Hello,

We make household appliances and want to add a self-driving floor cleaner that vacuums and mops, for flats and small houses. We plan 60,000 a year. We have our own moulding hall, toolroom and assembly lines. Our suppliers cover presswork, turning, casting, springs, powder metal, rubber, foam, motors, cells and circuit boards.

It has to turn round between chair legs 400 mm apart, counting everything rigid, and pass under furniture 115 mm off the floor. If it wedges itself there, it must notice. Owners carry it upstairs, so keep it under 5 kg with the tank empty. It should cross 20 mm door sills, drive at 0.25 m/s or more, work in tidy rows in a dark room, and never drive off a stair.

Suction is 2,000 Pa at the fan. It must hold at least 250 ml of loose dirt and 150 ml of water, both emptied or filled from above. No water may escape while it is parked. Owners must be able to clear hair without tools, and nothing may fall out when they turn the machine over to do so.

Our battery range is 14.4 V. In normal use we expect a draw of 30 W and want 2.5 hours from a charge, with recharging in under five hours.

It must fit two accessories that we already make:
- The dock supplies 19 V through two contacts, each 16 x 20 mm, 63 mm between centres, 125 mm ahead of the machine's centre and 9 mm above the floor.
- The mop plate clips into two 14 mm sockets, 203 mm apart and 83 mm behind the centre. It takes water at four points 53 mm behind the centre, 15 and 69 mm to either side.

It will be sold under IEC 60335-2-2, with the battery to IEC 62133.

Please send us a design that we can tool up.

---

**What the chair legs and the sill decide**

I start with the turning space. A D-shaped body reaches into corners well, but if its square front corners must stay inside a 400 mm circle, it can be only 400/√2 = 283 mm wide. A round body can use nearly all of the gap. I choose a bumper radius of 175 mm and put the wheel axle 1 mm from the centre, so the machine turns almost within its own outline. Two side brushes make up for the missing corners. Their tips reach 141 + 76 = 217 mm from the centre, against 247 mm to the corner of a room.

For the map I compare a camera with a laser scanner. A camera would let me stop at the 83.5 mm top, but it fails in a dark room. The scanner's turret brings the height to 103 mm, which the 115 mm limit allows. A cap on four legs guards it. Pressed down, the cap sinks 1.2 mm; pushed from ahead, it rocks 1.15 degrees. Either way it works a switch, and the machine knows that it is wedged.

The belly lies 10 mm above the floor and the roller's guard only 5 mm, so guard, nose and caster fork get 30 degree ramps to meet a sill.

**Wheels that follow the floor**

Each wheel must drop when the body rides up. A vertical slide has about 66 mm between belly and deck. With 30 mm of travel, some 36 mm of guide stays engaged, and side loads at the floor would tilt it among hair and grit. I use a swinging arm on a 4 mm pin instead. It drops 28 degrees, about 30 mm at the wheel.

The suspension spring pulls 13.6 N at 49 mm above the pivot, and the axle is 61 mm behind it: 13.6 × 49/61 = 10.9 N at the wheel. I estimate that each wheel carries 14 to 15 N, so the arms stay on their stops on flat floor and the body keeps its height. When a wheel drops, the motor can presses a switch, which also tells that the machine was lifted.

The wheel is 68 mm across. Four gear stages give 64:1, so 5,400 rpm becomes 84 rpm, or 0.30 m/s. At 90% a stage, the motor's 0.007 N m becomes 0.29 N m. The pair then pushes with 2 × 0.29/0.034 = 17 N. Carpet drag, taken as a fifth of 43 N, needs 8.6 N.

The sill is harder. Lifting 14.5 N over a 20 mm edge takes 14.5 × 0.034 × 0.91 = 0.45 N m per wheel. A full tank shifts the weight onto the wheels, up to (43 - 3.4)/2 = 20 N each, and that needs 0.61 N m. A current limit of 0.64 A in the driver would allow only 0.53 N m, 13% too little, so I set it to 0.8 A, which allows 0.53 × 0.8/0.64 = 0.66 N m. Friction alone won't do it: at that edge it would take a coefficient of 0.91/0.41 = 2.2, far more than TPU gives. So the TPU tyre has two staggered rows of grooves whose edges can hook the sill.

At that limit the third gear's pinion carries 0.66/(3.5 × 0.9) = 0.21 N m, or 58 N on a tooth. Over a 3.9 mm face at module 0.6, with a form factor of 0.3, that is 83 MPa. Plain acetal has nothing in hand there, so the last pair is glass-filled nylon, which breaks at about 110 MPa when damp. Its fatigue life at 83 MPa isn't shown and must be worked out. The first two stages pair acetal with nylon, and in the third, plain nylon drives the glass-filled gear. The output gear and wheel shaft are one piece in two ball bearings, the nearer one centred 2.5 mm from the tyre's middle plane.

**Picking up the dirt**

A roller fixed to the body would either dig into carpet or miss dips. I hang its chamber on four posts, free to rise 4 mm and sink 1.5 mm, so that only its own weight presses on the floor. With about 0.35 kg and a friction of 0.5, the 38 mm roller needs 3.4 × 0.5 × 0.019 = 0.032 N m. Its motor gives 0.044 N m after 6:1, at 1,500 rpm. The gearbox reuses the wheels' third gear, which saves a mould. Its motor pinion is steel, because it runs at 9,000 rpm against glass-filled teeth.

For hair, two latches release the guard, and the roller tilts out of a square, crowned drive. Each side brush turns at 167 rpm with 0.044 N m, about 0.6 N at the tips, and pulls off by hand.

Air leaves the chamber by a short duct and enters the bin through a chute that ends 39 mm above the bin's floor, so dirt stays in when the fan stops. Mesh, pleated filter and a bought 2,000 Pa blower follow. The exhaust leaves through the wall at the left rear.

**Water that stays put**

A gravity feed would go on dripping in the dock. A peristaltic pump that is shut at rest feeds a channel in the lower shell. The four outlets grow from 1.0 to 1.3 mm along the channel to even out the flow. A slit valve closes the tank when it is lifted out.

The lid holds bin and tank when the machine is upside down. With 0.3 kg each, they and the lid make about 610 N mm round the hinge. Two magnet pairs of 4 N at 106.5 mm resist with 852 N mm.

**Energy and leads**

30 W for 2.5 h is 75 Wh. Four 3.0 Ah cells hold 43 Wh, so I need eight: 14.4 V × 6.0 Ah = 86 Wh. Cheaper 2.6 Ah cells of the same size would give 14.4 V × 5.2 Ah = 74.9 Wh, a hair too little, with nothing left for ageing. The pack measures 135 × 38 × 38 mm and lies ahead of the roller. It slides onto blade contacts behind a flame-retardant hatch. The charger gives 1.5 A.

The main board lies over the front half of the battery and the caster. Motor leads to the moving arms and chamber need slack near the moving parts. The scanner, cap, speaker and reed switch leave the board in loops long enough to plug in with the upper shell held 100 mm up. Pump and side brush sockets have their own pitch, so the plugs of switches and speaker do not fit them.

Three infrared sensors watch the floor at the nose and both front flanks. The bumper moves 4 mm, and also sways 3 mm sideways, to trip its switches.

**How it is made**

At 60,000 a year nearly every plastic part earns a steel mould. Shells, wheel covers and gear cases are PC-ABS, with walls drafted by 0.6 degrees and bosses cored where they would be thick. The skin on top is polished PC; bin and tank are clear PC. Tyres are moulded onto their hubs, and brush hubs over the roots of their bristles. Gaskets are die-cut foam, the scraper's clamp and leaf springs are stamped, and the caster's stem is cold headed. Motors, fan, scanner, pump, bearings and battery are bought as tested units.

**Putting it together**

The charging pads go into the lower shell from below; pump, water channel, side drives, sensors and roller chamber go in from above. The wheel modules come up from below, each complete on its cover, and their springs are hooked. Fan, caster, battery and board follow. The upper shell, already carrying cap and scanner, closes with eight screws from below. Bin, tank, buttons, lid and top cover come next, then bumper, roller, guard and side brushes. For service, the battery needs two screws. A wheel module has three, but bumper and upper shell must come off first, to reach its spring and plugs.

**Check against the brief**

- Turning between legs 400 mm apart: met, about 352 mm swept by the rigid body, 356 mm with the bumper swayed. Bristles reach further and bend.
- Height: met, 103 mm against 115. Mass: met on the estimate, 4.2 kg against 5.
- Speed: met, 0.30 m/s against 0.25, at the motor's rated speed.
- 20 mm sill: missed at the bumper. With a full tank and both wheels at the sill at once, the torque isn't shown to suffice: 0.66 N m against 0.61 is just 8% over the need on a guessed 90% a stage. The climb with a full tank and all four gear pairs must be tested at the driver's limit of 0.8 A. The bumper strip's front edge lies just 20 mm up, and its underside falls to 17.4 mm behind that, so a sill of full height may trip the bumper. The bumper's lower edge, the strip and the ledge above it must rise by at least 3 mm; how the side drives, which lose that room, then fit is to be worked out. The model that follows doesn't have this change, and it can't be released for tooling until the bumper's lower edge is settled and the gears and the climb have passed. To be tested are the grip, for which the tyre's grooves must become deeper if they slip, and the front, which must slide up on its ramps because the caster's roller is only 22 mm across.
- Dark rooms, stairs and wedging: provided for, to be tested. No sensor watches the floor behind, so it may reverse only over ground that it has just crossed.
- Suction: met by the fan's rating; losses to the floor to be tested.
- Dirt: met, about 280 ml below the chute's mouth against 250. Water: met, about 195 ml against 150. Emptying and filling from above: met, bin and tank both lift out upward.
- No water escaping when parked, and an even split between outlets: to be tested.
- Hair without tools: met at the roller and side brushes, which come out by hand; caster and wheels must be cleared in place, to be tested.
- Nothing falling out upside down: met for bin and tank at rest; shaking, dirt from the bin's inlet, and drips from the air hole in the tank's plug, to be tested.
- 2.5 hours at 30 W: met, 86 Wh against 75, which leaves 13% of the charge for ageing. At full suction, 3.5 A, it is about 1.7 hours.
- Recharge: 6.0/1.5 = 4 h, plus the final taper; under five hours to be tested.
- Dock and mop plate: places met within 0.5 mm. The mop sockets narrow from 13.9 to 13.6 mm, just under the 14 asked for. The left one has an upright slot at its front, but neither has an undercut for a clip. I need your drawing of the plate's clips to match the sockets to them before tooling; then the hold is to be tested.
- IEC 60335-2-2 and IEC 62133: to be tested.

Two more points stay open. A full tank moves the mass centre back toward the axle, so the tail may need the mop plate to prop it. Where the centre then lies must be worked out before release; if the tail can sink without the plate, it needs a skid, which isn't in the model yet. And the last two gear pairs of each wheel drive and the middle pair of the roller's run nylon on nylon, which I chose for strength; their wear needs a life test, and if they fail it, one gear of each pair must become powder metal.

design.py (build123d, millimetres) builds the pieces and their assembly, and ends with product, the parts list, where each made piece names the folder of its shop programs. Its other words: bodies: what moves as one, the first standing still; joins: how the copies of a body hold; joints: a tree, each at 0 in the pose drawn; stops: copies that meet at the end of a range; couples: gears, screws, belts and cables; followers: pushed along until they touch; rolls: how it runs on the floor; springs: their two ends; cables: drawn only; order: each copy with the way it comes from, and how far; show: about six seconds of the product at work; along: threaded on before the wire is fixed; bends: pressed aside as the other moves; yearly: how many are made in a year; spec: the ratings, loads, sizes and flows of such a product; drives: what moves each axis; tools: tool points with their payload. Part 1 of 4:

FILE: design.py
"""The nose points to -y; +x is the robot's left."""

import math
from functools import cache

from build123d import *

# The clip-on mop plate with its cloth, and the dock, are left out

SIDES, HANDS = (1, -1), ("left", "right")
LEAN = math.tan(math.radians(0.6))  # draft of moulded walls
STEEP = 2 * LEAN  # draft of slim bosses and of shut-offs
PILOT = 0.8  # pilot hole of a thread-forming screw, as a share of its diameter
GAP = 0.3  # seam round a cover
LAND = 2.9  # the straight part of a moulded bearing seat
SEAT_FIT = 0.05  # a reamed seat is this much under its bearing

# Body
BUMPER_R, REAR_R, FRONT_R = 175, 170.5, 163.5
BELLY, SEAM, DECK, TOP, HEIGHT = 10, 50, 80, 83.5, 103  # seam and deck
WALL, RIB, PLATE = 3.5, 2.5, 2
FLOOR, CEILING = BELLY + WALL, DECK - WALL
FLAT_R, RIM_SLOPE = 138, 0.3  # the belly is flat to here, then rises
RAMP_Y, RAMP_SLOPE = -118, 0.22  # the belly rises toward the nose
SILL_SLOPE = math.tan(math.radians(30))  # all that stands out below the belly meets a 20 mm sill with this ramp
STEP_R, LEDGE = 154, 21.3  # the ledge under which the bumper strip slides
WAIST_X, WAIST_Y = 159, 7.5  # notch between bumper and rear shell
DISH, DISH_R, DISH_Z = (94.5, -95), 29.3, 15
SHELL_SCREWS = [(67.8, -134.1, LEDGE), (77, -52.4, 36), (162.5, 13.3, 24), (108, 108.3, 20)]  # x, y, height of the seat
WELL_D, WELL_ROOF, COLUMN_D = 8, 2.2, 7
WAIST_POCKET = [(159.5, 5.5, 1), (166.6, 9.5, 1), (166, 16.5, 1), (159.5, 16.5, 1)]  # cores out the corner round a column
MOP_SOCKET, MOP_SOCKET_D, MOP_SOCKET_Z = (101.5, 83), 14, 22
MOP_SLOT = (100.8, 103.6, 71, 77)
LABEL = (-24.6, 24.6, 21.7, 48.2)
VENT_ANGLES, VENT_W, VENT_Z = [106.8 + 1.7 * k for k in range(14)], 2.8, (42, 64)  # from the nose
POWER_ANGLE, POWER_CUT, POWER_RIM = -111, (16, 10), (18, 12)

# Charging pads, floor sensors, caster
PAD, PAD_SIZE, PAD_Z, PAD_T = (31.5, -125), (16, 20), 9, 0.4
PAD_TAB, PAD_GRIP, PAD_FOLD = 4, 3, 4
NOSE_Y, NOSE_STEP = -137.6, 0.5  # the nose's three facets run down to here; the outer two end a little above the pads' frames
PAD_FRAME = [(17, -133.5), (23, NOSE_Y, 3), (42.5, NOSE_Y, 5), (42.5, -112, 5), (23, -112, 3), (17, -116)]
PAD_POCKET = [(23, -113.5, 3), (40, -113.5, 3), (40, -145, 3), (15, -145, 0.8), (23, -135.8)]  # cores out frame and facet
NOSE_FACET, NOSE_FLANKS = [(13.2, -158), (22.5, -134)], [(20, -158), (44, -154), (40.3, -132)]  # half outlines
FLOOR_SENSORS, SENSOR_R, SENSOR_Z = (0, 56.5, -56.5), 157, LEDGE - 1.5  # angles from the nose
WALL_SENSORS = (0, -48)
WINDOW, WINDOW_EAR, PANE_T = (20, 6, 10), LEDGE + WALL - SENSOR_Z, 1.2
CASTER_Y, CASTER_WELL_D, CASTER_ROOF, CASTER_D = -125, 42.6, 35, 40
CASTER_TRAIL, CASTER_WHEEL_D, CASTER_WHEEL_W, CASTER_AXLE = 8.5, 22, 17, (3, 24)
CASTER_SLOT_Z, STEM_D, STEM_L, STEM_HEAD = 24.5, 4, 21, (7, 1.5)
STEM_Z = CASTER_SLOT_Z - 0.4  # the stem is pressed to the floor of its hole, which leaves the fork this end play

# Battery
HATCH_HALF = [(70.6, -49, 6), (70.6, -101, 5), (63, -101, 1), (63, -116.8, 6), (43.5, -116.8, 6), (43.5, -101, 1)]
HATCH_SCREW, HATCH_TONGUE_X, HATCH_REAR = (50.2, -111.7), 33, -49
DIMPLE, DIMPLE_R = (29.2, -101), 8
BAY, BAY_ROOF, BATTERY = (-68.3, 68.3, -95.7, -56.3), 52, (135, 38, 38)
BATTERY_Y, BATTERY_LEAD = (BAY[2] + BAY[3]) / 2, (38, -66.5)
BATTERY_SOCKET = (15, 7.6, 6.5)  # it stands on the pack, clear of the cells, and fits the bay one way only
CONTACT_BLOCK, CONTACT_Z, CONTACT_FLANGE, BLADE, BLADES_X, BLADE_Z = (15.6, 8), 61, 1.5, (0.8, 4), (-3.75, 0, 3.75), (53.5, 65)  # the socket slides onto three blades
CONTACT_SCREWS = [(BATTERY_LEAD[0] + x, BATTERY_LEAD[1]) for x in (-11.4, 11.4)]
FOAM_PAD, FOAM_PAD_X = (20, 20, 3), 42

# Wheel modules; places in the arm are (y, z), and its levels run along x
WHEEL_X, WHEEL_D, WHEEL_W, WHEEL_RIM_D, LUGS = 122, 68, 15, 58, 20
AXLE = (1, WHEEL_D / 2)
PIVOT, PIVOT_PIN, PIVOT_HOLE, DROP = (-60, 18), (4, 40), 3.98, 28  # the pivot lies so low that the tyre swings clear of its opening
WHEEL_MOTOR = (-51, 43)
WHEEL_MODULE, WHEEL_TEETH = 0.6, [(11, 26), (12, 31), (12, 36), (12, 42)]  # pinion and wheel of each stage
ARM_X, ARM_ROOM, ARM_TOP, ARM_WALL = 131.5, 8.5, 57, 1.8
ARM_LID_X = ARM_X + PLATE + ARM_ROOM
OUTPUT_TOP, OUTPUT_FACE = ARM_LID_X - 0.3, 3.9
ARM_OUTLINE = [(-58.5, 29.5, 3), (-21, 29.5, 4), (-9, 18.3, 8), (16.8, 18.3, 15), (16.8, 43, 12), (-2, ARM_TOP, 12), (-58.5, ARM_TOP, 3)]
ARM_SCREWS = [(-13.5, 20.5), (18.7, 36), (-36, 58.5)]
PIVOT_TUBE_D, PIVOT_TUBE_X, PIVOT_LUGS_X, LUG_W = 8, 104, (100.2, 133.8), 3.5
PIVOT_WEBS = [(20, 27), (90, 13)]  # heading and reach of the two webs that brace the tube against side loads on the wheel
PIVOT_WEB_EDGE = [(27, 0), (25, 5.5), (14, 6.5), (3.5, 25.5)]  # radius and depth; it clears the tyre and the drop switch
HOOK, SPRING_X, SPRING_END, SPRING_D, SPRING_WIRE = (-54, 67), 138.3, 25.2, 8.5, 0.9
DROP_SWITCH_X = 116
WHEEL_COVER = [(83, -81, 2), (123.6, -81, 3), (128.3, -73.6, 1), (138.6, -73.2, 3), (149.5, -50.5, 150), (155.5, -22, 60), (156.4, 22.6, 10), (138, 49.5, 4), (107, 49.5, 4),
               (107, -25.9, 1), (88.3, -25.9), (88.3, -43.3), (83, -43.3)]
WHEEL_OPENING = [(111, -32.5, 2.5), (148, -32.5, 2.5), (148, 24.2, 2.5), (134.7, 24.2, 2.5), (134.7, 40, 2.5), (111, 40, 2.5)]
WHEEL_BAY = [(90.5, -67.5, 2), (140, -67.5, 2), (146.5, -55), (148.4, -33), (148.4, 24.8, 1), (135.3, 24.8), (135.3, 41, 1), (111, 41, 1), (111, -34), (90.5, -34, 2)]
HOOD, HOOD_Z, HOOD_APRON_Z = (108.5, 134, -26, 43.5), 71, 59.5  # the apron at its front catches what the tyre throws
COVER_NIB, COVER_NIB_Z = (142.6, -58.7), 14.4
COVER_SCREWS = [(88, -74.2, 15.5), (152, -27.2, 17.5), (115, 44.4, 12.2)]  # x, y, height of the seat
COUNTERBORE, SCREW_PAD_D, SCREW_PAD_T = 5.8, 9, 1.8

# Side brushes
BRUSH, BRUSH_R, BRUSH_HUB_D, BRUSH_ARM_R, BRUSH_ANGLE = (100, -100), 76, 20, 22, 23.5
BRUSH_NOSE_D, BRUSH_SHAFT_D, BRUSH_SQUARE, BRUSH_BEAD_Z = 28, 6, 4, 12.5
BRISTLES = [(BRUSH_ARM_R - 6, 6.6, 4.4), (46, 2.4, 5.2), (BRUSH_R, 0.75, 6)]  # radius, height and width along a bundle
SIDE_MODULE, SIDE_TEETH, SIDE_HEADING = 0.5, [(10, 54), (10, 50)], 30
SIDE_Z, SIDE_LID_Z, SIDE_EAR_Z, SIDE_EARS = 23.5, 33.8, 30, (-19.5, 46.5)
SIDE_OUTLINE = [(-15.5, -16.5, 14), (42, -16.5, 12), (42, 16.5, 12), (-15.5, 16.5, 14)]

# Roller, chamber and guard; places in its gearbox are (y, z)
ROLLER, ROLLER_D, ROLLER_HALF, ROLLER_CORE_D = (-15, 19), 38, 79, 12
ROLLER_TWIST, TUFT_PITCH, TUFT_D, BLADE_ANGLE, SPINE_R = 85, 5, 2.2, -5, 4.2
SHAFT_D, SHAFT_X, SHAFT_FLAT, SHAFT_DRIVE_L, SHAFT_KEY_L = 4, (-85, 86), 1.3, 4.5, 40
KNOB, KNOB_L, KNOB_TAPER, DRIVE_HUB_D, ROLLER_TILT = 7, 4.5, 0.2, 12, 10.5  # the square drive is crowned, so that the roller tilts out
KNOB_X, KNOB_LAND, KNOB_R, GROOVE = SHAFT_X[1] - 0.5 - KNOB_L / 2, 1.4, 0.8, (3.4, 1.2)
CHAMBER_R, CHAMBER_HALF, FLOAT, SINK = 20.5, 80.5, 4, 1.5  # from where the roller meets the floor, the chamber floats up and sinks
ROLLER_TEETH, ROLLER_HEADING = [WHEEL_TEETH[0][0], WHEEL_TEETH[2][1], WHEEL_TEETH[3][0], 30, 22], 55  # motor pinion, compound gear, idler, drive gear
GEARBOX_X = 82
DRIVE_BUSH, DRIVE_FELT = (DRIVE_HUB_D, 15, 4), (DRIVE_HUB_D - 1.2, 14.4, 2)  # bore, outside, width
FELT_X = CHAMBER_HALF + 1
BUSH_X = FELT_X + DRIVE_FELT[2]
GEARBOX = [(-24.5, BELLY, 3), (9, BELLY, 3), (24.5, 42, 8), (23.5, 68, 11), (-3, 68, 11), (-24, 34, 8)]
GEARBOX_SCREWS = [(2.5, 16.5), (-19.8, 31), (16, 39.5)]
GEARBOX_LID_X = GEARBOX_X + PLATE + ARM_ROOM
DUCT_HALF, DUCT_Z, DUCT_END = 21, (21, 36.5), 29.7
POSTS, POST_Z, POST_D, EAR_T = [(18, -47.5), (30, 22)], 20, 5.3, 3
GUARD = [(-86.4, -43, 1), (87.7, -43, 1), (87.7, -25.3), (99, -25.3, 1), (99, 15.7, 1), (-86.4, 15.7, 1)]
GUARD_Z, BED_Z, BED_HALF, MOUTH_HALF, MOUTH_Y, BAR_X = 8, 5, 84, 81.5, (-31.9, 0.5), 27.5
GUARD_RAMP_Y, GUARD_LIP_Z = -31.5, 13.2  # the guard's ramp runs from above the belly down to its bed
SKID_GAPS, SKID_H = [(-79, -30.5), (-23.5, 23.5), (30.5, 79)], 1.2
LATCH_X, LATCH_W, LATCH_NOTCH, CATCH_Z, REAR_HOOK_X = 52.7, 14, 17.2, 17, 54.5
SCRAPER_Y, SCRAPER_LIP_Y, SCRAPER_T, STRIP_T = (0, 7.8), -5.4, 1, 0.8
SPACER_D, STRIP_Z = 2.8, BED_Z - 0.8 * SCRAPER_T - STRIP_T  # spacers stop the strip when the lip is squeezed by a fifth
SCRAPER_SCREWS = [(x, 4.2) for x in (-74, -29.5, 29.5, 74)]

# Bumper
BUMPER_Z, BUMPER_END, BUMPER_WALL, STROKE = LEDGE - GAP, 85.7, 3, 4
STRIP_R, STRIP_SCREW_R, STRIP_SCREW_ANGLES, STRIP_SEAT = (161.3, 173.5), 169.3, (31.5, 79), BUMPER_Z - 1.2
STRIP_NOTCH = (-14, 14, -168.3, -150)  # round the floor sensor at the nose
LEDGE_RELIEF_R, LEDGE_RELIEF_D = 166, 12  # in the ledge, behind each front screw of the strip
LUG_H, STOP_RIBS, STOP_RIB_T = 4.4, [(38.5, 16), (65, 106), (73, 106)], 2.2  # height and half width of the ribs that end the stroke
GUIDE, GUIDE_D, GUIDE_FLANK, SWAY = (60, -152.5), 3, 30, 3  # the strip's pegs rest in V seats, out of which a side hit sways the bumper
GLAZING_HALF, GLAZING_Z, GLAZING_T = 146, (42, 60), 1.8
LEAF_ANGLE, LEAF_Z, LEAF_W, LEAF_T, LEAF_R, LEAF_ROOT, LEAF_L, LEAF_BEND, LEAF_HOLE = 9, 39, 8, 0.4, 1.6, 14, 36, 4.7, 7
BUMP_ANGLE, BUMP_R, BUMP_Z, BUMP_PAD = 40, 162.2, 34, (23, 0.7)  # bumper switches, which face both ahead and aside

# Top
LASER, LASER_HEAD_D, LASER_Z, LASER_MOTOR_X, BELT_Z, BELT_D, LASER_PULLEYS = (0, -30), 62, 64, -48, 73, 1.5, (10, 60)
LASER_SCREWS = [(LASER[0] + x, LASER[1] + y) for x in (-21.5, 21.5) for y in (-37, 37)]
CAP_R, CAP_TRAVEL, CAP_SPRING_Z, CAP_SPRING_D, CAP_SPRING_WIRE, LEG_D = 41, 1.2, 86, 7, 0.5, 5
CAP_LEGS = [(LASER[0] + x, LASER[1] + y) for x, y in ((26, 26), (26, -26), (-26, -26), (-26, 26))]
CAP_SLOT, CAP_ROCK = 0.6, 1.15  # the rear legs stand in slots, so that a push from ahead rocks the cap back on its front legs
COVER_R, LID_R, LID_Y, LID_GAP, LID_OPEN, HINGE = 155, 167, 29, 1.6, 90, (17.5, 77.8)
TONGUE_X, KNUCKLE_W, KNUCKLE_END, KNUCKLE_PEG = (28, 66), 4, LID_Y + 14, (4, 4)  # each tongue has a knuckle and a peg at either side
KNUCKLES = [(side * (x - way * KNUCKLE_W / 2), side * way) for side in SIDES for x, way in zip(TONGUE_X, (-1, 1))]  # middle, and the way that its peg points
LID_MAGNET, LID_MAGNET_SIZE = (97, 124), (6, 2)  # two pairs, 4 N each, hold lid, full bin and full tank when the robot lies on its back
FINGER_NOTCH, FINGER_DEPTH = (-15, 15, LID_R - 5.2, BUMPER_R), 7
COVER_PEGS = [(-110, -60), (110, -60), (0, -140)]
COVER_SLOT, COVER_SLOT_HEADINGS = (5.4, 4.2), (0, 0, 90)  # the side pegs place the cover fore and aft, and the front peg across, however the two mouldings shrink
BUTTONS, BUTTON_D, BUTTON_TRAVEL = [(-13, -112), (13, -112)], 14, 0.3
BUTTON_PLAY = 0.4  # a button stands on its switch, with this much to spare at each end of its travel
SPEAKER, SPEAKER_D = (-74, -8), 28
BOARD_OUTLINE = [(-57, -73), (-57, -140), (-48, -149), (48, -149), (57, -140), (57, -73)]
BOARD_Z, BOARD_T, BOARD_SCREWS, BOARD_RIB_X = 58.5, 1.6, [(52, -78), (14, -133)], 46
BOARD_TOP, TACT_H = BOARD_Z + BOARD_T, 5
ZH, PH, XH, REAR_ROW, FRONT_ROW, SIDE_ROW = 1.5, 2, 2.5, -78.5, -143.5, 51  # keyed JST sockets, by their pitch; no switch's or speaker's plug fits a motor's socket
PLUGS = {name: (x, REAR_ROW, 0, pins, pitch) for name, x, pins, pitch in (  # x, y, heading, pins, pitch
    ("battery", BATTERY_LEAD[0], 5, XH), ("cap", 26, 2, PH), ("fan", 16.5, 4, PH), ("roller", 6.3, 2, XH), ("laser", -5, 5, PH),
    ("speaker", -15.5, 2, PH), ("reed", -23, 2, PH), ("pump", -30.5, 2, ZH), ("main switch", -41, 4, XH))}
PLUGS |= {name: (x, FRONT_ROW, 0, pins, PH) for name, x, pins in (("nose floor", -8, 3), ("front wall", 2, 3), ("pads", 12, 2))}
PLUGS |= {f"{hand} {name}": (side * SIDE_ROW, y, 90, pins, pitch) for side, hand in zip(SIDES, HANDS)
          for name, y, pins, pitch in (("wheel", -90.5, 6, PH), ("drop", -102, 2, PH), ("floor", -110.3, 3, PH), ("brush", -118.6, 2, ZH), ("bumper", -126, 2, PH))}
PLUGS["right wall"] = (-SIDE_ROW, -134.3, 90, 3, PH)

# Air and water
BIN, BIN_Z, BIN_WALL = (-88, 42, 32, 113), (16.5, 76.5), 2.4
BIN_CHAMFER, BIN_SEAL, BIN_SEAL_GAP = 1.6, 3, 2
CHUTE_DEPTH, CHUTE_Z = 20, 58  # the inlet rises in a chute, which keeps the dirt in
BIN_LATCHES = [(BIN[1], 45, 0), (BIN[1], 100, 0), (BIN[0], 72.5, 180)]  # x, y, heading; two on one side and one on the other key lid and bin
BIN_LATCH, BIN_LATCH_Z, BIN_CATCH_Z = (1.1, 2.75, -6, 6), 58, 62
FILTER_X, MESH_T, MAGNET, MAGNET_SIZE, REED = (25.7, 36.2), 1.5, (-76, 42.5, 72.3), (8, 3), (-76, 26)  # magnet and reed lie parallel
FAN, FAN_D, FAN_Z, FAN_H, FAN_INLET_D, FAN_NOZZLE_Y = (82, 74), 70, 48, 19, 32, (80, 102)
EXHAUST_X, EXHAUST_Y = (124, 127), (HOOD[3] - 3, HOOD[3], 114)  # walls in both shells shut off the corner between nozzle and vents
FAN_EARS = [(FAN[0] + 40 * math.cos(math.radians(a)), FAN[1] + 40 * math.sin(math.radians(a))) for a in (-25, 120, 245)]
FAN_BOSS_Z, PLENUM_D, PLENUM_Z, TUNNEL_HALF, TUNNEL_X, TUNNEL_Z = 37, 46, (25, 46), 16, 44.4, (28, 43.5)
TANK_HALF, TANK_Y, TANK_R, TANK_Z, TANK_WALL, VALVE, FILLER = 84, 117.5, 158, (28, 76), 2.2, (-55, 130), (50, 132)
TANK_GRIP, TANK_GRIP_DEPTH = (15, 137, 20, 22, 5), 12  # a pocket at each side of the bar that the fingers pinch
PUMP, PUMP_D, PUMP_Z, PUMP_PORT = (-125, 68), 20, (18, 60), 5
PUMP_SLEEVE, PUMP_CUP_D, PUMP_CUP_Z = (PUMP_D - 0.5, 25, 6), 24.4, 30
HOSE, HOSE_BEND, BARB_D, ELBOW_Z = (3, 5), 10, 3.3, 21.5
CHANNEL_X, CHANNEL_Z, CHANNEL_FLOOR, CHANNEL_RIM, NIPPLE_X = (-101, 74), 14.7, 11.8, 2, -97
OUTLETS_X, OUTLET_Y, OUTLET_D = (-69, -14.8, 14.8, 69), 52.6, 2.8
OUTLET_BORES = (1, 1.1, 1.2, 1.3)
CHANNEL = (*CHANNEL_X, OUTLET_Y - 5, OUTLET_Y + 5, 3.5)

# Gears and bought parts
SHIFT, BACKLASH, GEAR_PIN, GEAR_BORE = 0.3, 0.05, (2, 14), 2.2
PIN_HOLE, PIN_SEAT, PIN_LEAD = GEAR_PIN[0] + 0.05, PLATE, 0.6  # a gear pin stands in the case, where its tip can stray 0.35; the lead-in of the lid's cup finds it
GEAR_HUB, GEAR_FACE, GEAR_H, END_PLAY, PINION_H = 0.4, 3.2, 8.1, 0.2, 3.8
CAN_395 = dict(d=27.7, length=47, boss=10, shaft=2.3, screws=8, thread=2.5)
CAN_365 = dict(d=27.7, length=32.6, boss=10, shaft=2.3, screws=8, thread=2.5)
CAN_370 = dict(d=24.4, length=30.8, boss=6.5, shaft=2, screws=8.5, thread=2)
CAN_300 = dict(d=24.4, length=12.3, boss=6, shaft=2, screws=8.5, thread=2)
MOTOR_SHAFT_L, MOTOR_FLAT, ROLLER_PINION_BORE = 6.5, 0.3, CAN_395["shaft"] - 0.02
BEARING_688, BEARING_687, BEARING_684 = (8, 10.6, 16, 5), (7, 9.3, 14, 5), (4, 5.6, 9, 4)  # bore, inner ring, outside, width
SWITCH, SWITCH_HINGE, SWITCH_LIFT, SWITCH_PRESSED, SWITCH_HOLES = (12.8, 6.5, 5.8), (-5.4, 5.3), 12.5, 6.1, (-3.25, 3.25)
UP = (Align.CENTER, Align.CENTER, Align.MIN)
DOWN = (Align.CENTER, Align.CENTER, Align.MAX)


# Outlines are lists of corners (x, y) or (x, y, radius)

def polar(radius, angle, centre=(0, 0)):
    return centre[0] + radius * math.cos(math.radians(angle)), centre[1] + radius * math.sin(math.radians(angle))


def turned(point, angle, centre=(0, 0)):
    return polar(math.dist(point, centre), math.degrees(math.atan2(point[1] - centre[1], point[0] - centre[0])) + angle, centre)


def box(x0, x1, y0, y1, radius=0):
    return [(x0, y0, radius), (x1, y0, radius), (x1, y1, radius), (x0, y1, radius)]


def centred(x, y, length, width, radius=0):
    return box(x - length / 2, x + length / 2, y - width / 2, y + width / 2, radius)


def sided(side, corners):
    return [(side * c[0], *c[1:]) for c in corners]


def pairs(places):
    return [(side * p[0], *p[1:]) for p in places for side in SIDES]


def whole(half):
    return half + sided(-1, half)[::-1]


def bow(radius, start, end, blend=0, lead=2):
    """Corners of an arc about the origin, anticlockwise; its last degrees are straight, to leave room for blends."""
    count = math.ceil((end - start) / 90)
    step, tip = (end - start - 2 * lead) / count, radius / math.cos(math.radians(lead))
    middle = [(*polar(radius / math.cos(math.radians(step / 2)), start + lead + (k + 0.5) * step), radius) for k in range(count)]
    return [(*polar(tip, start), blend), *middle, (*polar(tip, end), blend)]


def contour(corners, z=0, grow=0):
    """The closed wire through the corners at height z, moved outward by grow."""
    points = [Vector(c[0], c[1], z) for c in corners]
    hand = math.copysign(1, sum(a.cross(b).Z for a, b in zip(points, points[1:] + points[:1])))
    bends = []
    for k, (point, corner) in enumerate(zip(points, corners)):
        into, out = (point - points[k - 1]).normalized(), (points[(k + 1) % len(points)] - point).normalized()
        turn = math.atan2(into.cross(out).Z, into.dot(out))
        point += (into + out).normalized().cross(Vector(0, 0, hand)) * (grow / math.cos(turn / 2))
        radius = max(corner[2] + grow * hand * math.copysign(1, turn), 0.2) if len(corner) > 2 and corner[2] else 0
        reach = radius * math.tan(abs(turn) / 2)
        bends.append((point - into * reach, point + (out - into).normalized() * radius * (1 / math.cos(turn / 2) - 1), point + out * reach))
    edges = []
    for (start, middle, end), following in zip(bends, bends[1:] + bends[:1]):
        if (end - start).length > 1e-6:
            edges.append(Edge.make_three_point_arc(start, middle, end))
        if (following[0] - end).length > 1e-6:
            edges.append(Edge.make_line(end, following[0]))
    return Wire(edges)


# Features: each has its size at z0 and narrows toward z1 by its draft

def slab(corners, z0, z1, grow=0):
    return Solid.extrude(Face(contour(corners, z0, grow)), (0, 0, z1 - z0))


def prism(corners, z0, z1, grow=0, lean=LEAN):
    drafted = Solid.make_loft([contour(corners, z0, grow), contour(corners, z1, grow - lean * abs(z1 - z0))], ruled=True)
    flat = lambda face: Face(Wire.make_polygon([edge.position_at(0) for edge in face.outer_wire().order_edges()]))
    return Solid(Shell([flat(face) if face.geom_type == GeomType.BSPLINE and face.is_planar else face for face in drafted.faces()]))


def rod(x, y, d, z0, z1):
    return Solid.make_cylinder(d / 2, abs(z1 - z0), Plane((x, y, min(z0, z1))))


def post(x, y, d, z0, z1, lean=LEAN):
    return Solid.make_cone(d / 2, d / 2 - lean * abs(z1 - z0), abs(z1 - z0), Plane((x, y, z0), x_dir=(1, 0, 0), z_dir=(0, 0, z1 - z0)))


def pilot(x, y, screw, z0, z1):
    """The hole for a thread-forming screw, with a lead-in at z0; it has its size at the middle of the thread."""
    r, depth = round(PILOT * screw, 1) / 2 + 4 * LEAN, abs(z1 - z0)
    return turned_about(x, y, z0, math.copysign(1, z1 - z0), [(r + 0.3, 0), (r, 0.3), (r - LEAN * (depth - 0.3), depth)])


def seat(x, y, d, mouth, floor):
    """A bearing's moulded bore: a lead-in and draft, then a straight land that is 0.08 tight."""
    r, depth = d / 2 - 0.04, abs(floor - mouth)
    return turned_about(x, y, mouth, math.copysign(1, floor - mouth), [(r + 0.3, 0), (r + 0.08, 0.3), (r, depth - LAND), (r, depth)])


def led_in(x, y, d, mouth, floor, lead=0.3):
    """A pin's hole with a lead-in at its mouth."""
    return turned_about(x, y, mouth, math.copysign(1, floor - mouth), [(d / 2 + lead, 0), (d / 2, lead), (d / 2, abs(floor - mouth))])


def reamed_seat(x, y, d, mouth, floor):
    """A bearing's bore with a lead-in; its shoulder keeps the cone of the drill."""
    r, depth = (d - SEAT_FIT) / 2, abs(floor - mouth)
    return turned_about(x, y, mouth, math.copysign(1, floor - mouth), [(r + 0.3, 0), (r, 0.3), (r, depth), (r - 0.12, depth), (r - 2.12, depth + 1.2)])


def journal(d, tip, shoulder):
    """A moulded shaft for a bearing: it has a lead-in, and is 0.08 tight at the shoulder."""
    r, length = d / 2 + 0.04, shoulder - tip
    return turned_about(0, 0, tip, 1, [(r - 0.3, 0), (r - LEAN * (length - 0.3), 0.3), (r, length)])


def turned_about(x, y, z, way, profile):
    """A round feature from its (radius, depth) corners; it starts at z and runs up or down."""
    return Solid.revolve(section([(0, z), *[(r, z + way * depth) for r, depth in profile], (0, z + way * profile[-1][1])]), 360, Axis.Z).moved(Location((x, y, 0)))


def rounded_path(corners, radius):
    """Where the bends of a path in space begin and end, with the heading there."""
    points = [Vector(c) for c in corners]
    headings = [(b - a).normalized() for a, b in zip(points, points[1:])]
    marks = [(points[0], headings[0])]
    for point, into, out in zip(points[1:], headings, headings[1:]):
        reach = radius * math.tan(math.radians(into.get_angle(out)) / 2)
        marks += [(point - into * reach, into), (point + out * reach, out)]
    return marks + [(points[-1], headings[-1])]


def plug_pin(name, pin):
    x, y, heading, pins, pitch = PLUGS[name]
    return polar((pin - (pins - 1) / 2) * pitch, heading, (x, y))


def along_x(solid):
    """A feature drawn in (y, z), whose levels run along x."""
    return solid.moved(Location(Plane.YZ))


def along_y(solid):
    """A feature drawn in (x, z), whose levels run along -y."""
    return solid.moved(Location(Plane.XZ))


def bearing_on(angle, solid):
    """A feature drawn at the nose, swung round to the left by this angle."""
    return solid.rotate(Axis.Z, angle)


def cut(*solids):
    add(list(solids), mode=Mode.SUBTRACT)


def keep(solid):
    add(solid, mode=Mode.INTERSECT)


def section(corners):
    """The half section (radius, z) of a round piece, to revolve."""
    return Face(contour(corners)).moved(Location(Plane.XZ))


def mirrored(piece, plane):
    with BuildPart() as twin:
        add(piece)
        mirror(about=plane, mode=Mode.REPLACE)
    return twin.part


# Gear trains

def centres(module, one, two):
    return module * (one + two) / 2


def meshed(angle, teeth, own, mate_teeth, mate):
    """The angle of a tooth of the mate, when a tooth of the gear at own stands at angle."""
    heading = math.degrees(math.atan2(mate[1] - own[1], mate[0] - own[0]))
    return heading + 180 - 180 / mate_teeth + (heading - angle) * teeth / mate_teeth


def phases(places, stages, last):
    """Tooth angles from motor to output, when the output stands at last."""
    angles = [last]
    for k in reversed(range(len(stages))):
        angles.insert(0, meshed(angles[0], stages[k][1], places[k + 1], stages[k][0], places[k]))
    return angles


def wheel_train():
    spans = [centres(WHEEL_MODULE, *stage) for stage in WHEEL_TEETH]
    first = polar(spans[0], 8, WHEEL_MOTOR)
    second = polar(spans[1], -2, first)
    rest = math.dist(second, AXLE)
    swing = math.acos((spans[2] ** 2 + rest ** 2 - spans[3] ** 2) / (2 * spans[2] * rest))
    return [WHEEL_MOTOR, first, second, polar(spans[2], math.degrees(math.atan2(AXLE[1] - second[1], AXLE[0] - second[0]) + swing), second), AXLE]


WHEEL_TRAIN = wheel_train()
ROLLER_STAGES = [ROLLER_TEETH[0:2], ROLLER_TEETH[2:4], ROLLER_TEETH[3:5]]
ROLLER_TRAIN = [polar(sum(centres(WHEEL_MODULE, *s) for s in ROLLER_STAGES[k:]), ROLLER_HEADING, ROLLER) for k in range(4)]
SIDE_TRAIN = [(sum(centres(SIDE_MODULE, *s) for s in SIDE_TEETH[k:]), 0) for k in range(3)]
WHEEL_MOTOR_SCREWS = [polar(CAN_365["screws"], a, WHEEL_MOTOR) for a in (90, 270)]
ROLLER_MOTOR_SCREWS = [polar(CAN_395["screws"], ROLLER_HEADING + a, ROLLER_TRAIN[0]) for a in (90, 270)]
SIDE_MOTOR_SCREWS = [polar(CAN_370["screws"], a, SIDE_TRAIN[0]) for a in (90, 270)]
DROPPED_MOTOR = turned(WHEEL_MOTOR, -DROP, PIVOT)
DROP_SWITCH = (DROPPED_MOTOR[0], DROPPED_MOTOR[1] - CAN_365["d"] / 2 - SWITCH_PRESSED)  # its holes; the motor presses it at full drop
STRIP_SCREWS = pairs([polar(STRIP_SCREW_R, a - 90) for a in STRIP_SCREW_ANGLES])
LEAF_SCREW = polar(FRONT_R - LEAF_HOLE, LEAF_ANGLE - 90)


def side_place(side, u):
    """Where a point on the side drive's centre line lies in the robot."""
    x, y = polar(u, 180 + SIDE_HEADING, BRUSH)
    return side * x, y


# The skin

@cache
def belly(lift=0):
    """All that lies above the underside, raised by lift."""
    reach = BUMPER_R + 15
    with BuildPart() as skin:
        revolve(section([(0, BELLY), (FLAT_R, BELLY), (reach, BELLY + (reach - FLAT_R) * RIM_SLOPE), (reach, TOP), (0, TOP)]), Axis.Z)
        cut(along_x(slab([(RAMP_Y + 10, BELLY - 10 * RAMP_SLOPE), (RAMP_Y - 80, BELLY + 80 * RAMP_SLOPE), (RAMP_Y - 80, 0), (RAMP_Y + 10, 0)], -reach, reach)))
        dish = Solid.revolve(section([(0, 0), (DISH_R + 4, 0), (DISH_R + 4, BELLY - 2.4), (DISH_R - 8.3, DISH_Z, 10), (0, DISH_Z)]), 360, Axis.Z)
        cut(*[dish.moved(Location((x, y, 0), (0, 0, 90))) for x, y in pairs([DISH])])
    return skin.part.solid().moved(Location((0, 0, lift)))


def under_ramp(y, z):
    """All that lies under a ramp for sills, which passes through (y, z) and rises toward the nose."""
    return along_x(slab([(y + 5, z - 5 * SILL_SLOPE), (y - 30, z + 30 * SILL_SLOPE), (y - 30, -1), (y + 5, -1)], -BUMPER_R, BUMPER_R))


def nose_facets():
    middle = prism(whole(NOSE_FACET), PAD_Z, LEDGE, lean=-STEEP) - under_ramp(NOSE_Y + NOSE_STEP, PAD_Z)
    flanks = prism(whole(NOSE_FLANKS), PAD_Z + NOSE_STEP, LEDGE, lean=-0.5) - under_ramp(NOSE_Y, PAD_Z + NOSE_STEP)
    return [facet - belly(1) for facet in (middle, flanks)]


def guide_seat(x, y):
    """The pocket of a peg of the bumper strip; the leaf springs centre the peg in the V at its front."""
    half, flank = GUIDE_D / 2 + SWAY, math.radians(GUIDE_FLANK)
    apex, back = y - GUIDE_D / 2 / math.cos(flank), y + GUIDE_D / 2 + STROKE + 0.7
    shoulder = apex + half * math.tan(flank)
    return slab([(x, apex, 0.8), (x + half, shoulder, 0.8), (x + half, back, 0.8), (x - half, back, 0.8), (x - half, shoulder, 0.8)], LEDGE - 1, LEDGE + LAND)


def at_bin_latches(solid):
    """A feature drawn outside a wall at x = 0, at each latch of the bin."""
    return [solid.moved(Location((x, y, 0), (0, 0, heading))) for x, y, heading in BIN_LATCHES]


def nozzle_window(z0, z1):
    return prism(box(EXHAUST_X[0] - 2, EXHAUST_X[1] + 2, *FAN_NOZZLE_Y), z0, z1, 0.4)


def drum(z0, z1, inset=0, lean=LEAN, nose=RIB):
    """The body's side: a smaller arc behind the bumper, a notch each side, and the rear arc."""
    waist = whole([(190, 200), (190, WAIST_Y + 11.2), (WAIST_X, 1, 3.5), (WAIST_X, -8), (190, -160), (190, -200)])
    front = slab(box(-200, 200, -200, -12), -1, HEIGHT) - post(0, 0, 2 * (FRONT_R - inset * nose / WALL), z0, z1, lean)
    return (post(0, 0, 2 * (REAR_R - inset), z0, z1, lean) & prism(waist, z0, z1, -inset, lean)) - front


def wheel_cover_outline(side):
    return sided(side, WHEEL_COVER if side > 0 else WHEEL_COVER[:-3] + [(87, -25.9), (87, -43.3), WHEEL_COVER[-1]])


def layer(corners, low, high, grow=0):
    """What lies inside an outline between two lifts of the underside."""
    return (slab(corners, 0, SEAM, grow) & belly(low)) - belly(high)


def tank_outline():
    corner = math.degrees(math.acos(TANK_HALF / TANK_R))
    return [(-TANK_HALF, TANK_Y, 4), (TANK_HALF, TANK_Y, 4), *bow(TANK_R, corner, 180 - corner, 4)]


def front_ledge(radius, top, back):
    return prism(box(-200, 200, -200, back), 0, top) - post(0, 0, 2 * radius, top + 1, -1)


def lower_fittings():
    """Bays, hoods, ribs and bosses inside the lower shell."""
    with BuildPart() as fittings:
        add(front_ledge(STEP_R - RIB, LEDGE + WALL, 3))
        add([layer(outline, 0.5, PLATE + WALL, RIB) for outline in (whole(HATCH_HALF), *map(wheel_cover_outline, SIDES))])
        add([prism(box(*BAY, 2.5), BELLY, BAY_ROOF + WALL, WALL), post(0, CASTER_Y, CASTER_WELL_D + 2 * RIB, BELLY, CASTER_ROOF + RIB),
             post(0, CASTER_Y, 9, CASTER_ROOF, STEM_Z + STEM_L + PLATE)])
        add([post(x, y, WELL_D + 4, BELLY, z + WELL_ROOF + 1) for x, y, z in pairs(SHELL_SCREWS)]
            + [post(x, y, MOP_SOCKET_D + 4, BELLY, MOP_SOCKET_Z + PLATE) for x, y in pairs([MOP_SOCKET])] + [prism(box(*MOP_SLOT), BELLY, 20, 1.5)])
        for x, y, z in pairs(COVER_SCREWS + [(*HATCH_SCREW, BELLY + 2.2)]):
            add([post(x, y, SCREW_PAD_D + 3.5, BELLY, z + SCREW_PAD_T + 2), post(x, y, 6, BELLY, z + 11)])
        for side in SIDES:  # wheel hoods, spring anchors and bay walls
            add([prism(sided(side, box(*HOOD, 1)), BELLY, HOOD_Z + RIB), prism(sided(side, box(132, 152, SPRING_END - 0.4, SPRING_END + 2.8)), 13, HOOK[1] + 5),
                 prism(sided(side, box(149, 151.5, -18, SPRING_END + 1)), 13, SEAM - 1), prism(sided(side, box(BAY[1] + PLATE, 88, -72, -69.5)), BELLY, 24),
                 post(*side_place(side, SIDE_EARS[0] - 3.5), 4, BELLY, LEDGE + RIB)])  # a web ties the side drive's outer boss to the ledge
        add([post(x, y, 6.2, BELLY, SIDE_EAR_Z) for side in SIDES for x, y in (side_place(side, u) for u in SIDE_EARS)]
            + [post(x, y, 8, BELLY, POST_Z - SINK) for x, y in pairs(POSTS)] + [post(x, y, POST_D, POST_Z - SINK, POST_Z + EAR_T + FLOAT) for x, y in pairs(POSTS)]
            + [post(x, y, 6.6, BELLY, FAN_BOSS_Z) for x, y in FAN_EARS] + [post(x, y, 6.2, LEDGE, LEAF_Z - LEAF_T) for x, y in pairs([LEAF_SCREW])]
            + [post(x, y, 6.2, z, BOARD_Z) for (x, y), z in zip(pairs(BOARD_SCREWS), (BAY_ROOF, BAY_ROOF, CASTER_ROOF, CASTER_ROOF))]
            + [bearing_on(side * LEAF_ANGLE, prism(box(-2.2, 2.2, 1 - FRONT_R, LEAF_HOLE - 2 - FRONT_R), LEDGE, LEAF_Z - 2.4)) for side in SIDES])
        add([post(x, y, 5.6, BAY_ROOF, CONTACT_Z) for x, y in CONTACT_SCREWS])
        x0, x1, y0, y1 = BIN
        touch = LEAN * (BIN_Z[1] - BELLY - 2) - 0.1  # ribs hold the bin against its two gaskets
        add([prism(box(x - 1.5, x + 1.5, y1 - touch, y1 + 2), BELLY + 2, SEAM - 2) for x in (-30, 30)] + [prism(box(x0 - 2, x0 + touch, y - 1.5, y + 1.5), BELLY + 2, SEAM - 2) for y in (63, 93)])
        walls = [[(-DUCT_HALF - 6, y0 - 3.5), (x0 - 3.5, y0 - 3.5, 4), (x0 - 3.5, OUTLET_Y - 6), (x0 - 0.5, OUTLET_Y - 6), (x0 - 0.5, y0 - 0.5, 1), (-DUCT_HALF - 6, y0 - 0.5)],
                 [(DUCT_HALF + 6, y0 - 3.5), (x1 + 3.5, y0 - 3.5, 4), (x1 + 3.5, OUTLET_Y - 6), (x1 + 0.5, OUTLET_Y - 6), (x1 + 0.5, y0 - 0.5, 1), (DUCT_HALF + 6, y0 - 0.5)],
                 [(x0 - 3.5, OUTLET_Y + 6), (x0 - 3.5, y1 + 3.5, 4), (x1 + 3.5, y1 + 3.5, 4), (x1 + 3.5, FAN[1] + 24), (x1 + 0.5, FAN[1] + 24), (x1 + 0.5, y1 + 0.5, 1),
                  (x0 - 0.5, y1 + 0.5, 1), (x0 - 0.5, OUTLET_Y + 6)]]
        add([prism(wall, BELLY + 2, SEAM - GAP) for wall in walls] + [prism(box(x0 + 2, x1 - 2, y, y + 2), BELLY, BIN_Z[0]) for y in (40, 68, 86, 104)])
        add([prism(box(x - 1.2, x + 1.2, y1 + 2, math.sqrt((REAR_R - 1) ** 2 - x * x)), BELLY, TANK_Z[0]) for x in (-42, -4, 34, 72)])  # the tank stands on these
        tank_bay = prism(tank_outline(), BELLY + 2, SEAM - GAP, 3.8) - prism(tank_outline(), SEAM, BELLY, 0.8)
        add([tank_bay & prism(box(-68, 100, TANK_Y + 1, 200), BELLY, SEAM), prism(box(x1 + 1, TANK_HALF + 3.8, y1 + 0.5, y1 + 3.5), BELLY, 46),
             prism(box(*EXHAUST_X, EXHAUST_Y[1] - 1.5, EXHAUST_Y[2]), BELLY, SEAM) - nozzle_window(SEAM + 1, FAN_Z - GAP), prism(box(HOOD[1] - 2, REAR_R, *EXHAUST_Y[:2]), BELLY, SEAM),
             prism(box(x0 - 3.5, x0 - 0.5, -26, y0 + 2), BELLY + 2, SEAM - GAP), prism(box(-146, x0 - 1, 88, 91), BELLY, SEAM - GAP),
             prism(box(x1 + 1, HOOD[0] + 1, y0 - 3.3, y0 - 0.3), BELLY, SEAM - 1), prism(box(-HOOD[0] - 1, x0 - 1, y0 - 7, y0 - 4), BELLY, SEAM - 1)])  # bulkheads
        for ends, notch, y, (floor, top) in (((92, HOOD[0] + 1), (96.5, 105.5), y0 - 1.8, (66, 73)), ((-HOOD[0] - 1, -94), (-106, -98.5), y0 - 5.5, (53, 66))):  # forks that guide the leads
            add(prism(box(*ends, y - 1.1, y + 1.1), SEAM - 2, top) - prism(box(*notch, y - 4, y + 4), top + 1, floor))
        for side in SIDES:
            add([prism(centred(side * BOARD_RIB_X, -119, WALL, 45), BELLY, BOARD_Z), prism(centred(side * BOARD_RIB_X, -150, WALL, 20), BELLY, SEAM - 1),  # they carry the board and brace the nose
                 prism(sided(side, box(12, BOARD_RIB_X, -109.2, -106.2)), BELLY, BAY_ROOF),
                 prism(sided(side, box(93, 135, -73, -70.2)), BELLY, SEAM - 1)])
        add([slab(box(*CHANNEL), BELLY, CHANNEL_Z), post(*VALVE, 10.5, BELLY, 22), post(*PUMP, PUMP_CUP_D + 5.4, BELLY, PUMP_CUP_Z)])
        keep(drum(TOP, 0, 1.5, 0.002) & belly(1))
    return fittings.part


def vents(z0, z1):
    return [bearing_on(a, prism(centred(0, -REAR_R, VENT_W, 10), z0, z1)) for a in VENT_ANGLES]


@cache
def make_lower_shell():
    with BuildPart() as shell:
        add(drum(SEAM, 5) & belly())
        cut(drum(SEAM + 1, 5, WALL) & belly(WALL))
        add([slab(sided(side, PAD_FRAME), PAD_Z, SEAM) - belly(1) for side in SIDES] + nose_facets())
        cut(*[prism(sided(side, PAD_POCKET), LEDGE, PAD_Z + PAD_GRIP) - under_ramp(NOSE_Y + 1, PAD_Z + PAD_GRIP) for side in SIDES])
        add(lower_fittings())
        cut(front_ledge(STEP_R, LEDGE, 0.5))
        add([bearing_on(a, slab(centred(0, -SENSOR_R, WINDOW[0] + 2.4, WINDOW[1] + 2.6, 1.5), SENSOR_Z - 0.5, LEDGE + 1)) for a in FLOOR_SENSORS]
            + [prism(centred(x, y + 1.7, 13.6, 14), LEDGE, LEDGE + LUG_H) & post(0, 0, 2 * (BUMPER_R - BUMPER_WALL - STROKE), LEDGE, SEAM) for x, y in pairs([GUIDE])])
        cut(*[guide_seat(x, y) for x, y in pairs([GUIDE])], *[rod(x, y, LEDGE_RELIEF_D, LEDGE - 1, LEDGE + 1.5) for x, y in pairs([polar(LEDGE_RELIEF_R, STRIP_SCREW_ANGLES[0] - 90)])])
        cut(*[layer(outline, -3, PLATE, GAP) for outline in (whole(HATCH_HALF), *map(wheel_cover_outline, SIDES))])
        cut(prism(box(*BAY, 1.2), BELLY, BAY_ROOF), post(0, CASTER_Y, CASTER_WELL_D, 5, CASTER_ROOF), prism(GUARD, 5, 20, GAP + 0.15),
            *[prism(centred(x, -45, LATCH_NOTCH, 7), 5, 20) for x in (LATCH_X, -LATCH_X)],
            *[prism(centred(x, -44.3, 20.4, 3.8), 20, FLOOR - SINK + 0.2) for x in (LATCH_X, -LATCH_X)],  # the chamber's catches sink into these
            *[slab(centred(x, HATCH_REAR - 2.3, 11, 5.3), 5, 20) for x in (HATCH_TONGUE_X, -HATCH_TONGUE_X)])
        for side in SIDES:
            cut(prism(sided(side, WHEEL_BAY), 0, ARM_TOP), prism(sided(side, box(111, 131.3, -30, 41, 1)), 0, HOOD_APRON_Z), prism(sided(side, box(111, 131.3, HOOD[2] + PLATE, 41, 1)), 0, HOOD_Z),
                prism(centred(side * SPRING_X, SPRING_END + 1, 1.8, 8), HOOD_Z + 3, HOOK[1] - 0.6),  # the spring's hook lies in this slot
                post(side * BRUSH[0], BRUSH[1], BRUSH_NOSE_D + 0.7, 5, SIDE_Z))
        cut(*[prism(SIDE_OUTLINE, LEDGE + WALL + 1, SIDE_Z - 0.2, 0.35).moved(place) for place in SIDE_DRIVES])
        cut(*[post(x, y, WELL_D + 0.2, 5, z) for x, y, z in pairs(SHELL_SCREWS)], *[post(x, y, MOP_SOCKET_D, 5, MOP_SOCKET_Z) for x, y in pairs([MOP_SOCKET])],
            *[rod(x, y, SCREW_PAD_D + 0.5, 5, z + SCREW_PAD_T) & belly(PLATE - 0.5) for x, y, z in pairs(COVER_SCREWS + [(*HATCH_SCREW, BELLY + 2.2)])])
        cut(*[bearing_on(side * math.degrees(math.atan2(SHELL_SCREWS[0][0], -SHELL_SCREWS[0][1])), prism(centred(0, -STEP_R, 6.4, 6), 5, LEDGE)) for side in SIDES],
            prism(box(*MOP_SLOT), 5, 18), slab(box(*LABEL, 2), 5, BELLY + 0.2),
            *[post(x, y, 2 * DIMPLE_R + 4, BELLY - 0.5, BELLY + 1.5, 4) for x, y in pairs([DIMPLE])])
        cut(*[slab(centred(x, y, PAD_SIZE[0] + 0.2, PAD_SIZE[1] + 0.2, 2.6), 5, PAD_Z + PAD_T) for x, y in pairs([PAD])],
            *[slab(centred(x, y + end * (PAD_SIZE[1] / 2 + 0.2), PAD_TAB + 0.2, 1.6), 5, 18) for x, y in pairs([PAD]) for end in SIDES],
            *[bearing_on(a, prism(centred(0, -SENSOR_R, WINDOW[0] + 0.2, WINDOW[1] + 0.2, 1), LEDGE + WALL, 10)) for a in FLOOR_SENSORS])
        # Notches in the wall, open at the seam
        cut(*vents(SEAM + 1, VENT_Z[0]), bearing_on(POWER_ANGLE, prism(centred(0, -REAR_R, POWER_CUT[0] + GAP, 10), SEAM + 1, SEAM - POWER_CUT[1])),
            *[bearing_on(a, prism(centred(0, -FRONT_R, WINDOW[0] + GAP, 8), SEAM + 1, SEAM - WINDOW[1])) for a in WALL_SENSORS],
            *[bearing_on(side * BUMP_ANGLE, prism(centred(0, -FRONT_R, SWITCH[0] + 2, 8), SEAM + 1, BUMP_Z)) for side in SIDES],
            *[bearing_on(side * LEAF_ANGLE, prism(centred(0, -FRONT_R, LEAF_ROOT - 3, 6), SEAM + 1, LEAF_Z - LEAF_T)) for side in SIDES])
        cut(*[bearing_on(side * LEAF_ANGLE, prism(centred(0, -FRONT_R - 0.6, LEAF_ROOT - 3.6, 4), SEAM, LEAF_Z - 2.4)) for side in SIDES])
        add([bearing_on(side * BUMP_ANGLE, rod(x, -BUMP_R, 1.85, BUMP_Z - 1, BUMP_Z + 4.5)) for side in SIDES for x in SWITCH_HOLES])
        # Water channel and outlets, seats of elbow and pump
        cut(slab(box(*CHANNEL), CHANNEL_FLOOR, 20, -CHANNEL_RIM), *[rod(x, OUTLET_Y, OUTLET_D, 5, BELLY + 0.3) for x in OUTLETS_X],
            *[rod(x, OUTLET_Y, d, 5, FLOOR) for x, d in zip(OUTLETS_X, OUTLET_BORES)], post(*VALVE, 6.3, 22, FLOOR), prism(centred(VALVE[0] - 5, VALVE[1], 8, 3.8), 23, ELBOW_Z - 2),
            post(*PUMP, PUMP_CUP_D + 2, PUMP_CUP_Z, PUMP_CUP_Z - 2, 0.6),
            (post(*PUMP, PUMP_CUP_D, PUMP_CUP_Z, 5) & belly(WALL)) - (post(*PUMP, PUMP_D - 3, 5, PUMP_Z[0]) - post(*PUMP, PUMP_D - 7, PUMP_Z[0], 5)),
            slab(centred(*BATTERY_LEAD, *CONTACT_BLOCK, 1.3), BAY_ROOF - 1, BOARD_Z, 0.2), *[pilot(x, y, 2.2, CONTACT_Z, BAY_ROOF + 1.5) for x, y in CONTACT_SCREWS])
        cut(*[rod(x, y, 3.2, z - 1, z + 5) for x, y, z in pairs(SHELL_SCREWS)], *[rod(x, y, COLUMN_D + 0.3, z + WELL_ROOF, z + 5) for x, y, z in pairs(SHELL_SCREWS)],
            *[pilot(x, y, 2.6, z + SCREW_PAD_T, z + 9.5) for x, y, z in pairs(COVER_SCREWS + [(*HATCH_SCREW, BELLY + 2.2)])],
            *[pilot(*side_place(side, u), 2.6, SIDE_EAR_Z, z) for side in SIDES for u, z in zip(SIDE_EARS, (17, 13))],
            *[pilot(x, y, 2.6, POST_Z + EAR_T + FLOAT, FLOOR) for x, y in pairs(POSTS)], *[pilot(x, y, 2.9, FAN_BOSS_Z, FLOOR - 0.5) for x, y in FAN_EARS],
            *[pilot(x, y, 2.6, LEAF_Z - LEAF_T, LEDGE + 2) for x, y in pairs([LEAF_SCREW])],
            *[pilot(x, y, 2.2, BOARD_Z, z) for (x, y), z in zip(pairs(BOARD_SCREWS), (BAY_ROOF + 1, BAY_ROOF + 1, CASTER_ROOF + 2, CASTER_ROOF + 2))],
            led_in(0, CASTER_Y, STEM_D - 0.06, CASTER_ROOF, STEM_Z + STEM_L), rod(0, CASTER_Y, 2, CASTER_ROOF, SEAM))  # the stem is driven out through the small hole
    return shell.part

@cache
def make_upper_shell():
    edge = REAR_R - LEAN * (TOP - SEAM)
    with BuildPart() as shell:
        add(drum(SEAM, TOP))
        cut(Solid.revolve(section([(edge - 1.5, TOP), (edge + 1, TOP - 2.5), (edge + 1, TOP + 1), (edge - 1.5, TOP + 1)]), 360, Axis.Z))
        cut(rod(0, 0, 2 * (LID_R + GAP), DECK, TOP + 1), slab(box(-200, 200, -200, WAIST_Y + 2), DECK, TOP + 1))
        cut(drum(SEAM - 1, CEILING, WALL, nose=WALL))
        add([prism(box(*BIN, 3), CEILING + 1, SEAM + GAP, 3.8), prism(tank_outline(), CEILING + 1, SEAM + GAP, 3.9)])  # collars that guide bin and tank
        add(at_bin_latches(prism(box(2, 5.7, -9.4, 9.4), CEILING + 1, BIN_LATCH_Z - 3.2)) + [prism(box(-17.5, 17.5, FINGER_NOTCH[2] - 1.3, REAR_R - 2), CEILING + 1, DECK - FINGER_DEPTH - RIB)])
        cut(*at_bin_latches(prism(box(0, 3.5, -7, 7), DECK + 1, BIN_LATCH_Z - 1)), prism(box(*FINGER_NOTCH, 2), TOP + 1, DECK - FINGER_DEPTH))
        (x0, x1), (y0, y1, y2), jog = EXHAUST_X, EXHAUST_Y, HOOD[1] + GAP  # the exhaust's wall steps round the wheel hood
        exhaust = [(x0, y1), (jog, y1), (jog, y0), (REAR_R, y0), (REAR_R, y1), (jog + 3, y1), (jog + 3, y1 + 3), (x1, y1 + 3), (x1, y2), (x0, y2)]
        add((prism(exhaust, CEILING + 1, SEAM) & rod(0, 0, 2 * REAR_R - WALL, 0, TOP)) - nozzle_window(SEAM - 1, FAN_Z + FAN_H + GAP))
        add([post(x, y, COLUMN_D, z + WELL_ROOF, CEILING + 1, -LEAN) for x, y, z in pairs(SHELL_SCREWS)]
            + [prism(sided(side, WAIST_POCKET), CEILING + 1, SEAM, PLATE) for side in SIDES]
            + [post(x, y, 6.2, CEILING + 1, LASER_Z + 4) for x, y in LASER_SCREWS] + [post(*SPEAKER, SPEAKER_D + 3.6, CEILING + 1, CEILING - 3)]
            + [rod(x, y, BUTTON_D + 8, CEILING + 1, CEILING - 1.5) for x, y in BUTTONS] + [post(x, y, 8, CEILING, CEILING - 6) for x, y in BUTTONS]
            + [slab(centred(x + way * 4.5, HINGE[0], 8.5, 8), CEILING + 1, HINGE[1] - 4) for x, way in KNUCKLES])
        add([bearing_on(side * BUMP_ANGLE, prism(centred(0, -BUMP_R, SWITCH[0], 2), SEAM + 1, BUMP_Z + SWITCH[2] + 0.1)) for side in SIDES])  # tongues close the notches over the bumper's switches
        cut(prism(box(*BIN, 3), DECK + 1, SEAM, 0.8), prism(tank_outline(), DECK + 1, SEAM, 0.8), rod(*LASER, LASER_HEAD_D + 2, CEILING - 1, TOP),
            *[rod(x, y, LEG_D + 0.4, CEILING - 1, TOP) for x, y in CAP_LEGS[1:3]],
            *[prism(centred(0, 0, *COVER_SLOT, 2), TOP, CEILING - 1, LEAN * (TOP - CEILING)).moved(Location(peg, heading)) for peg, heading in zip(COVER_PEGS, COVER_SLOT_HEADINGS)],
            *[prism(centred(x, y + CAP_SLOT / 2, LEG_D + 0.5, LEG_D + 0.5 + CAP_SLOT, LEG_D / 2), DECK + 1, CEILING - 1) for x, y in CAP_LEGS[::3]],
            *[rod(x, y, LID_MAGNET_SIZE[0] + 0.1, DECK - LID_MAGNET_SIZE[1] - 0.1, TOP) for x, y in pairs([LID_MAGNET])],
            rod(*SPEAKER, SPEAKER_D + 0.2, CEILING - 4, CEILING), rod(*SPEAKER, SPEAKER_D - 4, CEILING - 1, TOP),
            *[rod(x, y, BUTTON_D + 4, CEILING + 0.5, TOP) for x, y in BUTTONS], *[post(x, y, 4.4, CEILING + 1, CEILING - 7) for x, y in BUTTONS],
            *[prism(box(x - KNUCKLE_W / 2, x + KNUCKLE_W / 2, HINGE[0] - (TOP - HINGE[1]), LID_Y), TOP, 70, 0.5) for x, _ in KNUCKLES],
            *[slab(box(x - KNUCKLE_W / 2, x + KNUCKLE_W / 2, HINGE[0], KNUCKLE_END), DECK - 1.6, TOP, 0.4) for x, _ in KNUCKLES],
            *[prism(sided(side, box(*TONGUE_X, HINGE[0] - (TOP - HINGE[1]), HINGE[0])), TOP, 70, 0.5) for side in SIDES],
            *[prism(centred(x + way * 4, HINGE[0], KNUCKLE_PEG[1] + 1, KNUCKLE_PEG[0] + 0.4), TOP, HINGE[1] - KNUCKLE_PEG[0] / 2 - 0.05) for x, way in KNUCKLES], *vents(SEAM - 1, VENT_Z[1]))
        cut(*[post(x, y, 5, DECK + 0.1, z + 13) for x, y, z in pairs(SHELL_SCREWS)], *[prism(sided(side, WAIST_POCKET), DECK + 0.1, SEAM + WALL) for side in SIDES])
        cut(*[pilot(x, y, 2.9, z + WELL_ROOF, z + 14) for x, y, z in pairs(SHELL_SCREWS)],
            *[pilot(x, y, 2.6, LASER_Z + 4, CEILING + 0.5) for x, y in LASER_SCREWS])
    return shell.part


def make_top_cover():
    with BuildPart() as cover:
        add(rod(0, 0, 2 * LID_R, DECK, TOP))
        keep(slab(whole([(BUMPER_R, LID_Y - LID_GAP), (BUMPER_R, WAIST_Y + 3), (COVER_R + 3, 1.5), (COVER_R - 5, -2)]), DECK, TOP).fuse(rod(0, 0, 2 * COVER_R, DECK, TOP)))
        cut(slab(box(-200, 200, LID_Y - LID_GAP, 200), DECK, TOP))
        add([post(*LASER, 2 * CAP_R + 6, TOP - 1, CAP_SPRING_Z + 1, 0.2), *[rod(x, y, 4, DECK - 2.8, DECK) for x, y in COVER_PEGS]])
        cut(post(*LASER, 2 * CAP_R + 1.2, DECK, HEIGHT), *[rod(x, y, BUTTON_D + 0.5, DECK, TOP) for x, y in BUTTONS],
            *[slab(sided(side, box(TONGUE_X[0] - 0.4, TONGUE_X[1] + 0.4, HINGE[0] - (TOP - HINGE[1]), LID_Y)), DECK, TOP) for side in SIDES])
        with Locations((*SPEAKER, DECK)):
            with HexLocations(1.9, 5, 5):
                Cylinder(1, WALL, align=UP, mode=Mode.SUBTRACT)
    return cover.part


def make_lid():
    reach = TOP - HINGE[1]
    with BuildPart() as lid:
        with Locations((0, 0, DECK)):
            Cylinder(LID_R, WALL, align=UP)
        chamfer(lid.edges().sort_by(Axis.Z)[-1], 0.6)
        cut(slab(box(-200, 200, -200, LID_Y), DECK, TOP), *[rod(x, y, LID_MAGNET_SIZE[0] + 0.1, DECK, DECK + LID_MAGNET_SIZE[1] + 0.1) for x, y in pairs([LID_MAGNET])])
        blade = [(HINGE[0] - reach, HINGE[1] - reach, reach - 0.1), (HINGE[0] + reach, HINGE[1] - reach, reach - 0.1), (LID_Y + 1, DECK - 0.8), (LID_Y + 4, DECK - 0.8), (KNUCKLE_END, DECK), (KNUCKLE_END, TOP), (HINGE[0] - reach, TOP, reach - 0.1)]
        for side in SIDES:
            tongue = along_x(slab(blade, -100, 100)) & prism(sided(side, box(*TONGUE_X, 0, 60)), TOP, 70)
            add(tongue - prism(sided(side, box(TONGUE_X[0] + KNUCKLE_W, TONGUE_X[1] - KNUCKLE_W, 0, 60)), 70, DECK))
        add([along_x(rod(*HINGE, KNUCKLE_PEG[0], x, x + way * (KNUCKLE_W / 2 + KNUCKLE_PEG[1]))) for x, way in KNUCKLES])
    return lid.part


def make_turret_cap():
    with BuildPart() as cap:
        revolve(section([(0, HEIGHT), (CAP_R - 0.2, HEIGHT, 3), (CAP_R, HEIGHT - 7), (CAP_R - 2, HEIGHT - 7), (CAP_R - 2.2, HEIGHT - RIB, 1), (0, HEIGHT - RIB)]), Axis.Z)
        legs = [(x - LASER[0], y - LASER[1]) for x, y in CAP_LEGS]
        for k, (x, y) in enumerate(legs):  # two legs bear on springs; two are the stops, and press a switch each
            add([post(x, y, 7.2, HEIGHT - 2, DECK + CAP_TRAVEL if k % 2 else CAP_SPRING_Z, STEEP), post(x, y, LEG_D + 0.3, CAP_SPRING_Z + 1, CEILING, STEEP)])
        cut(*[pilot(x, y, 2.6, CEILING, HEIGHT - 4.2) for x, y in legs])
    return cap.part
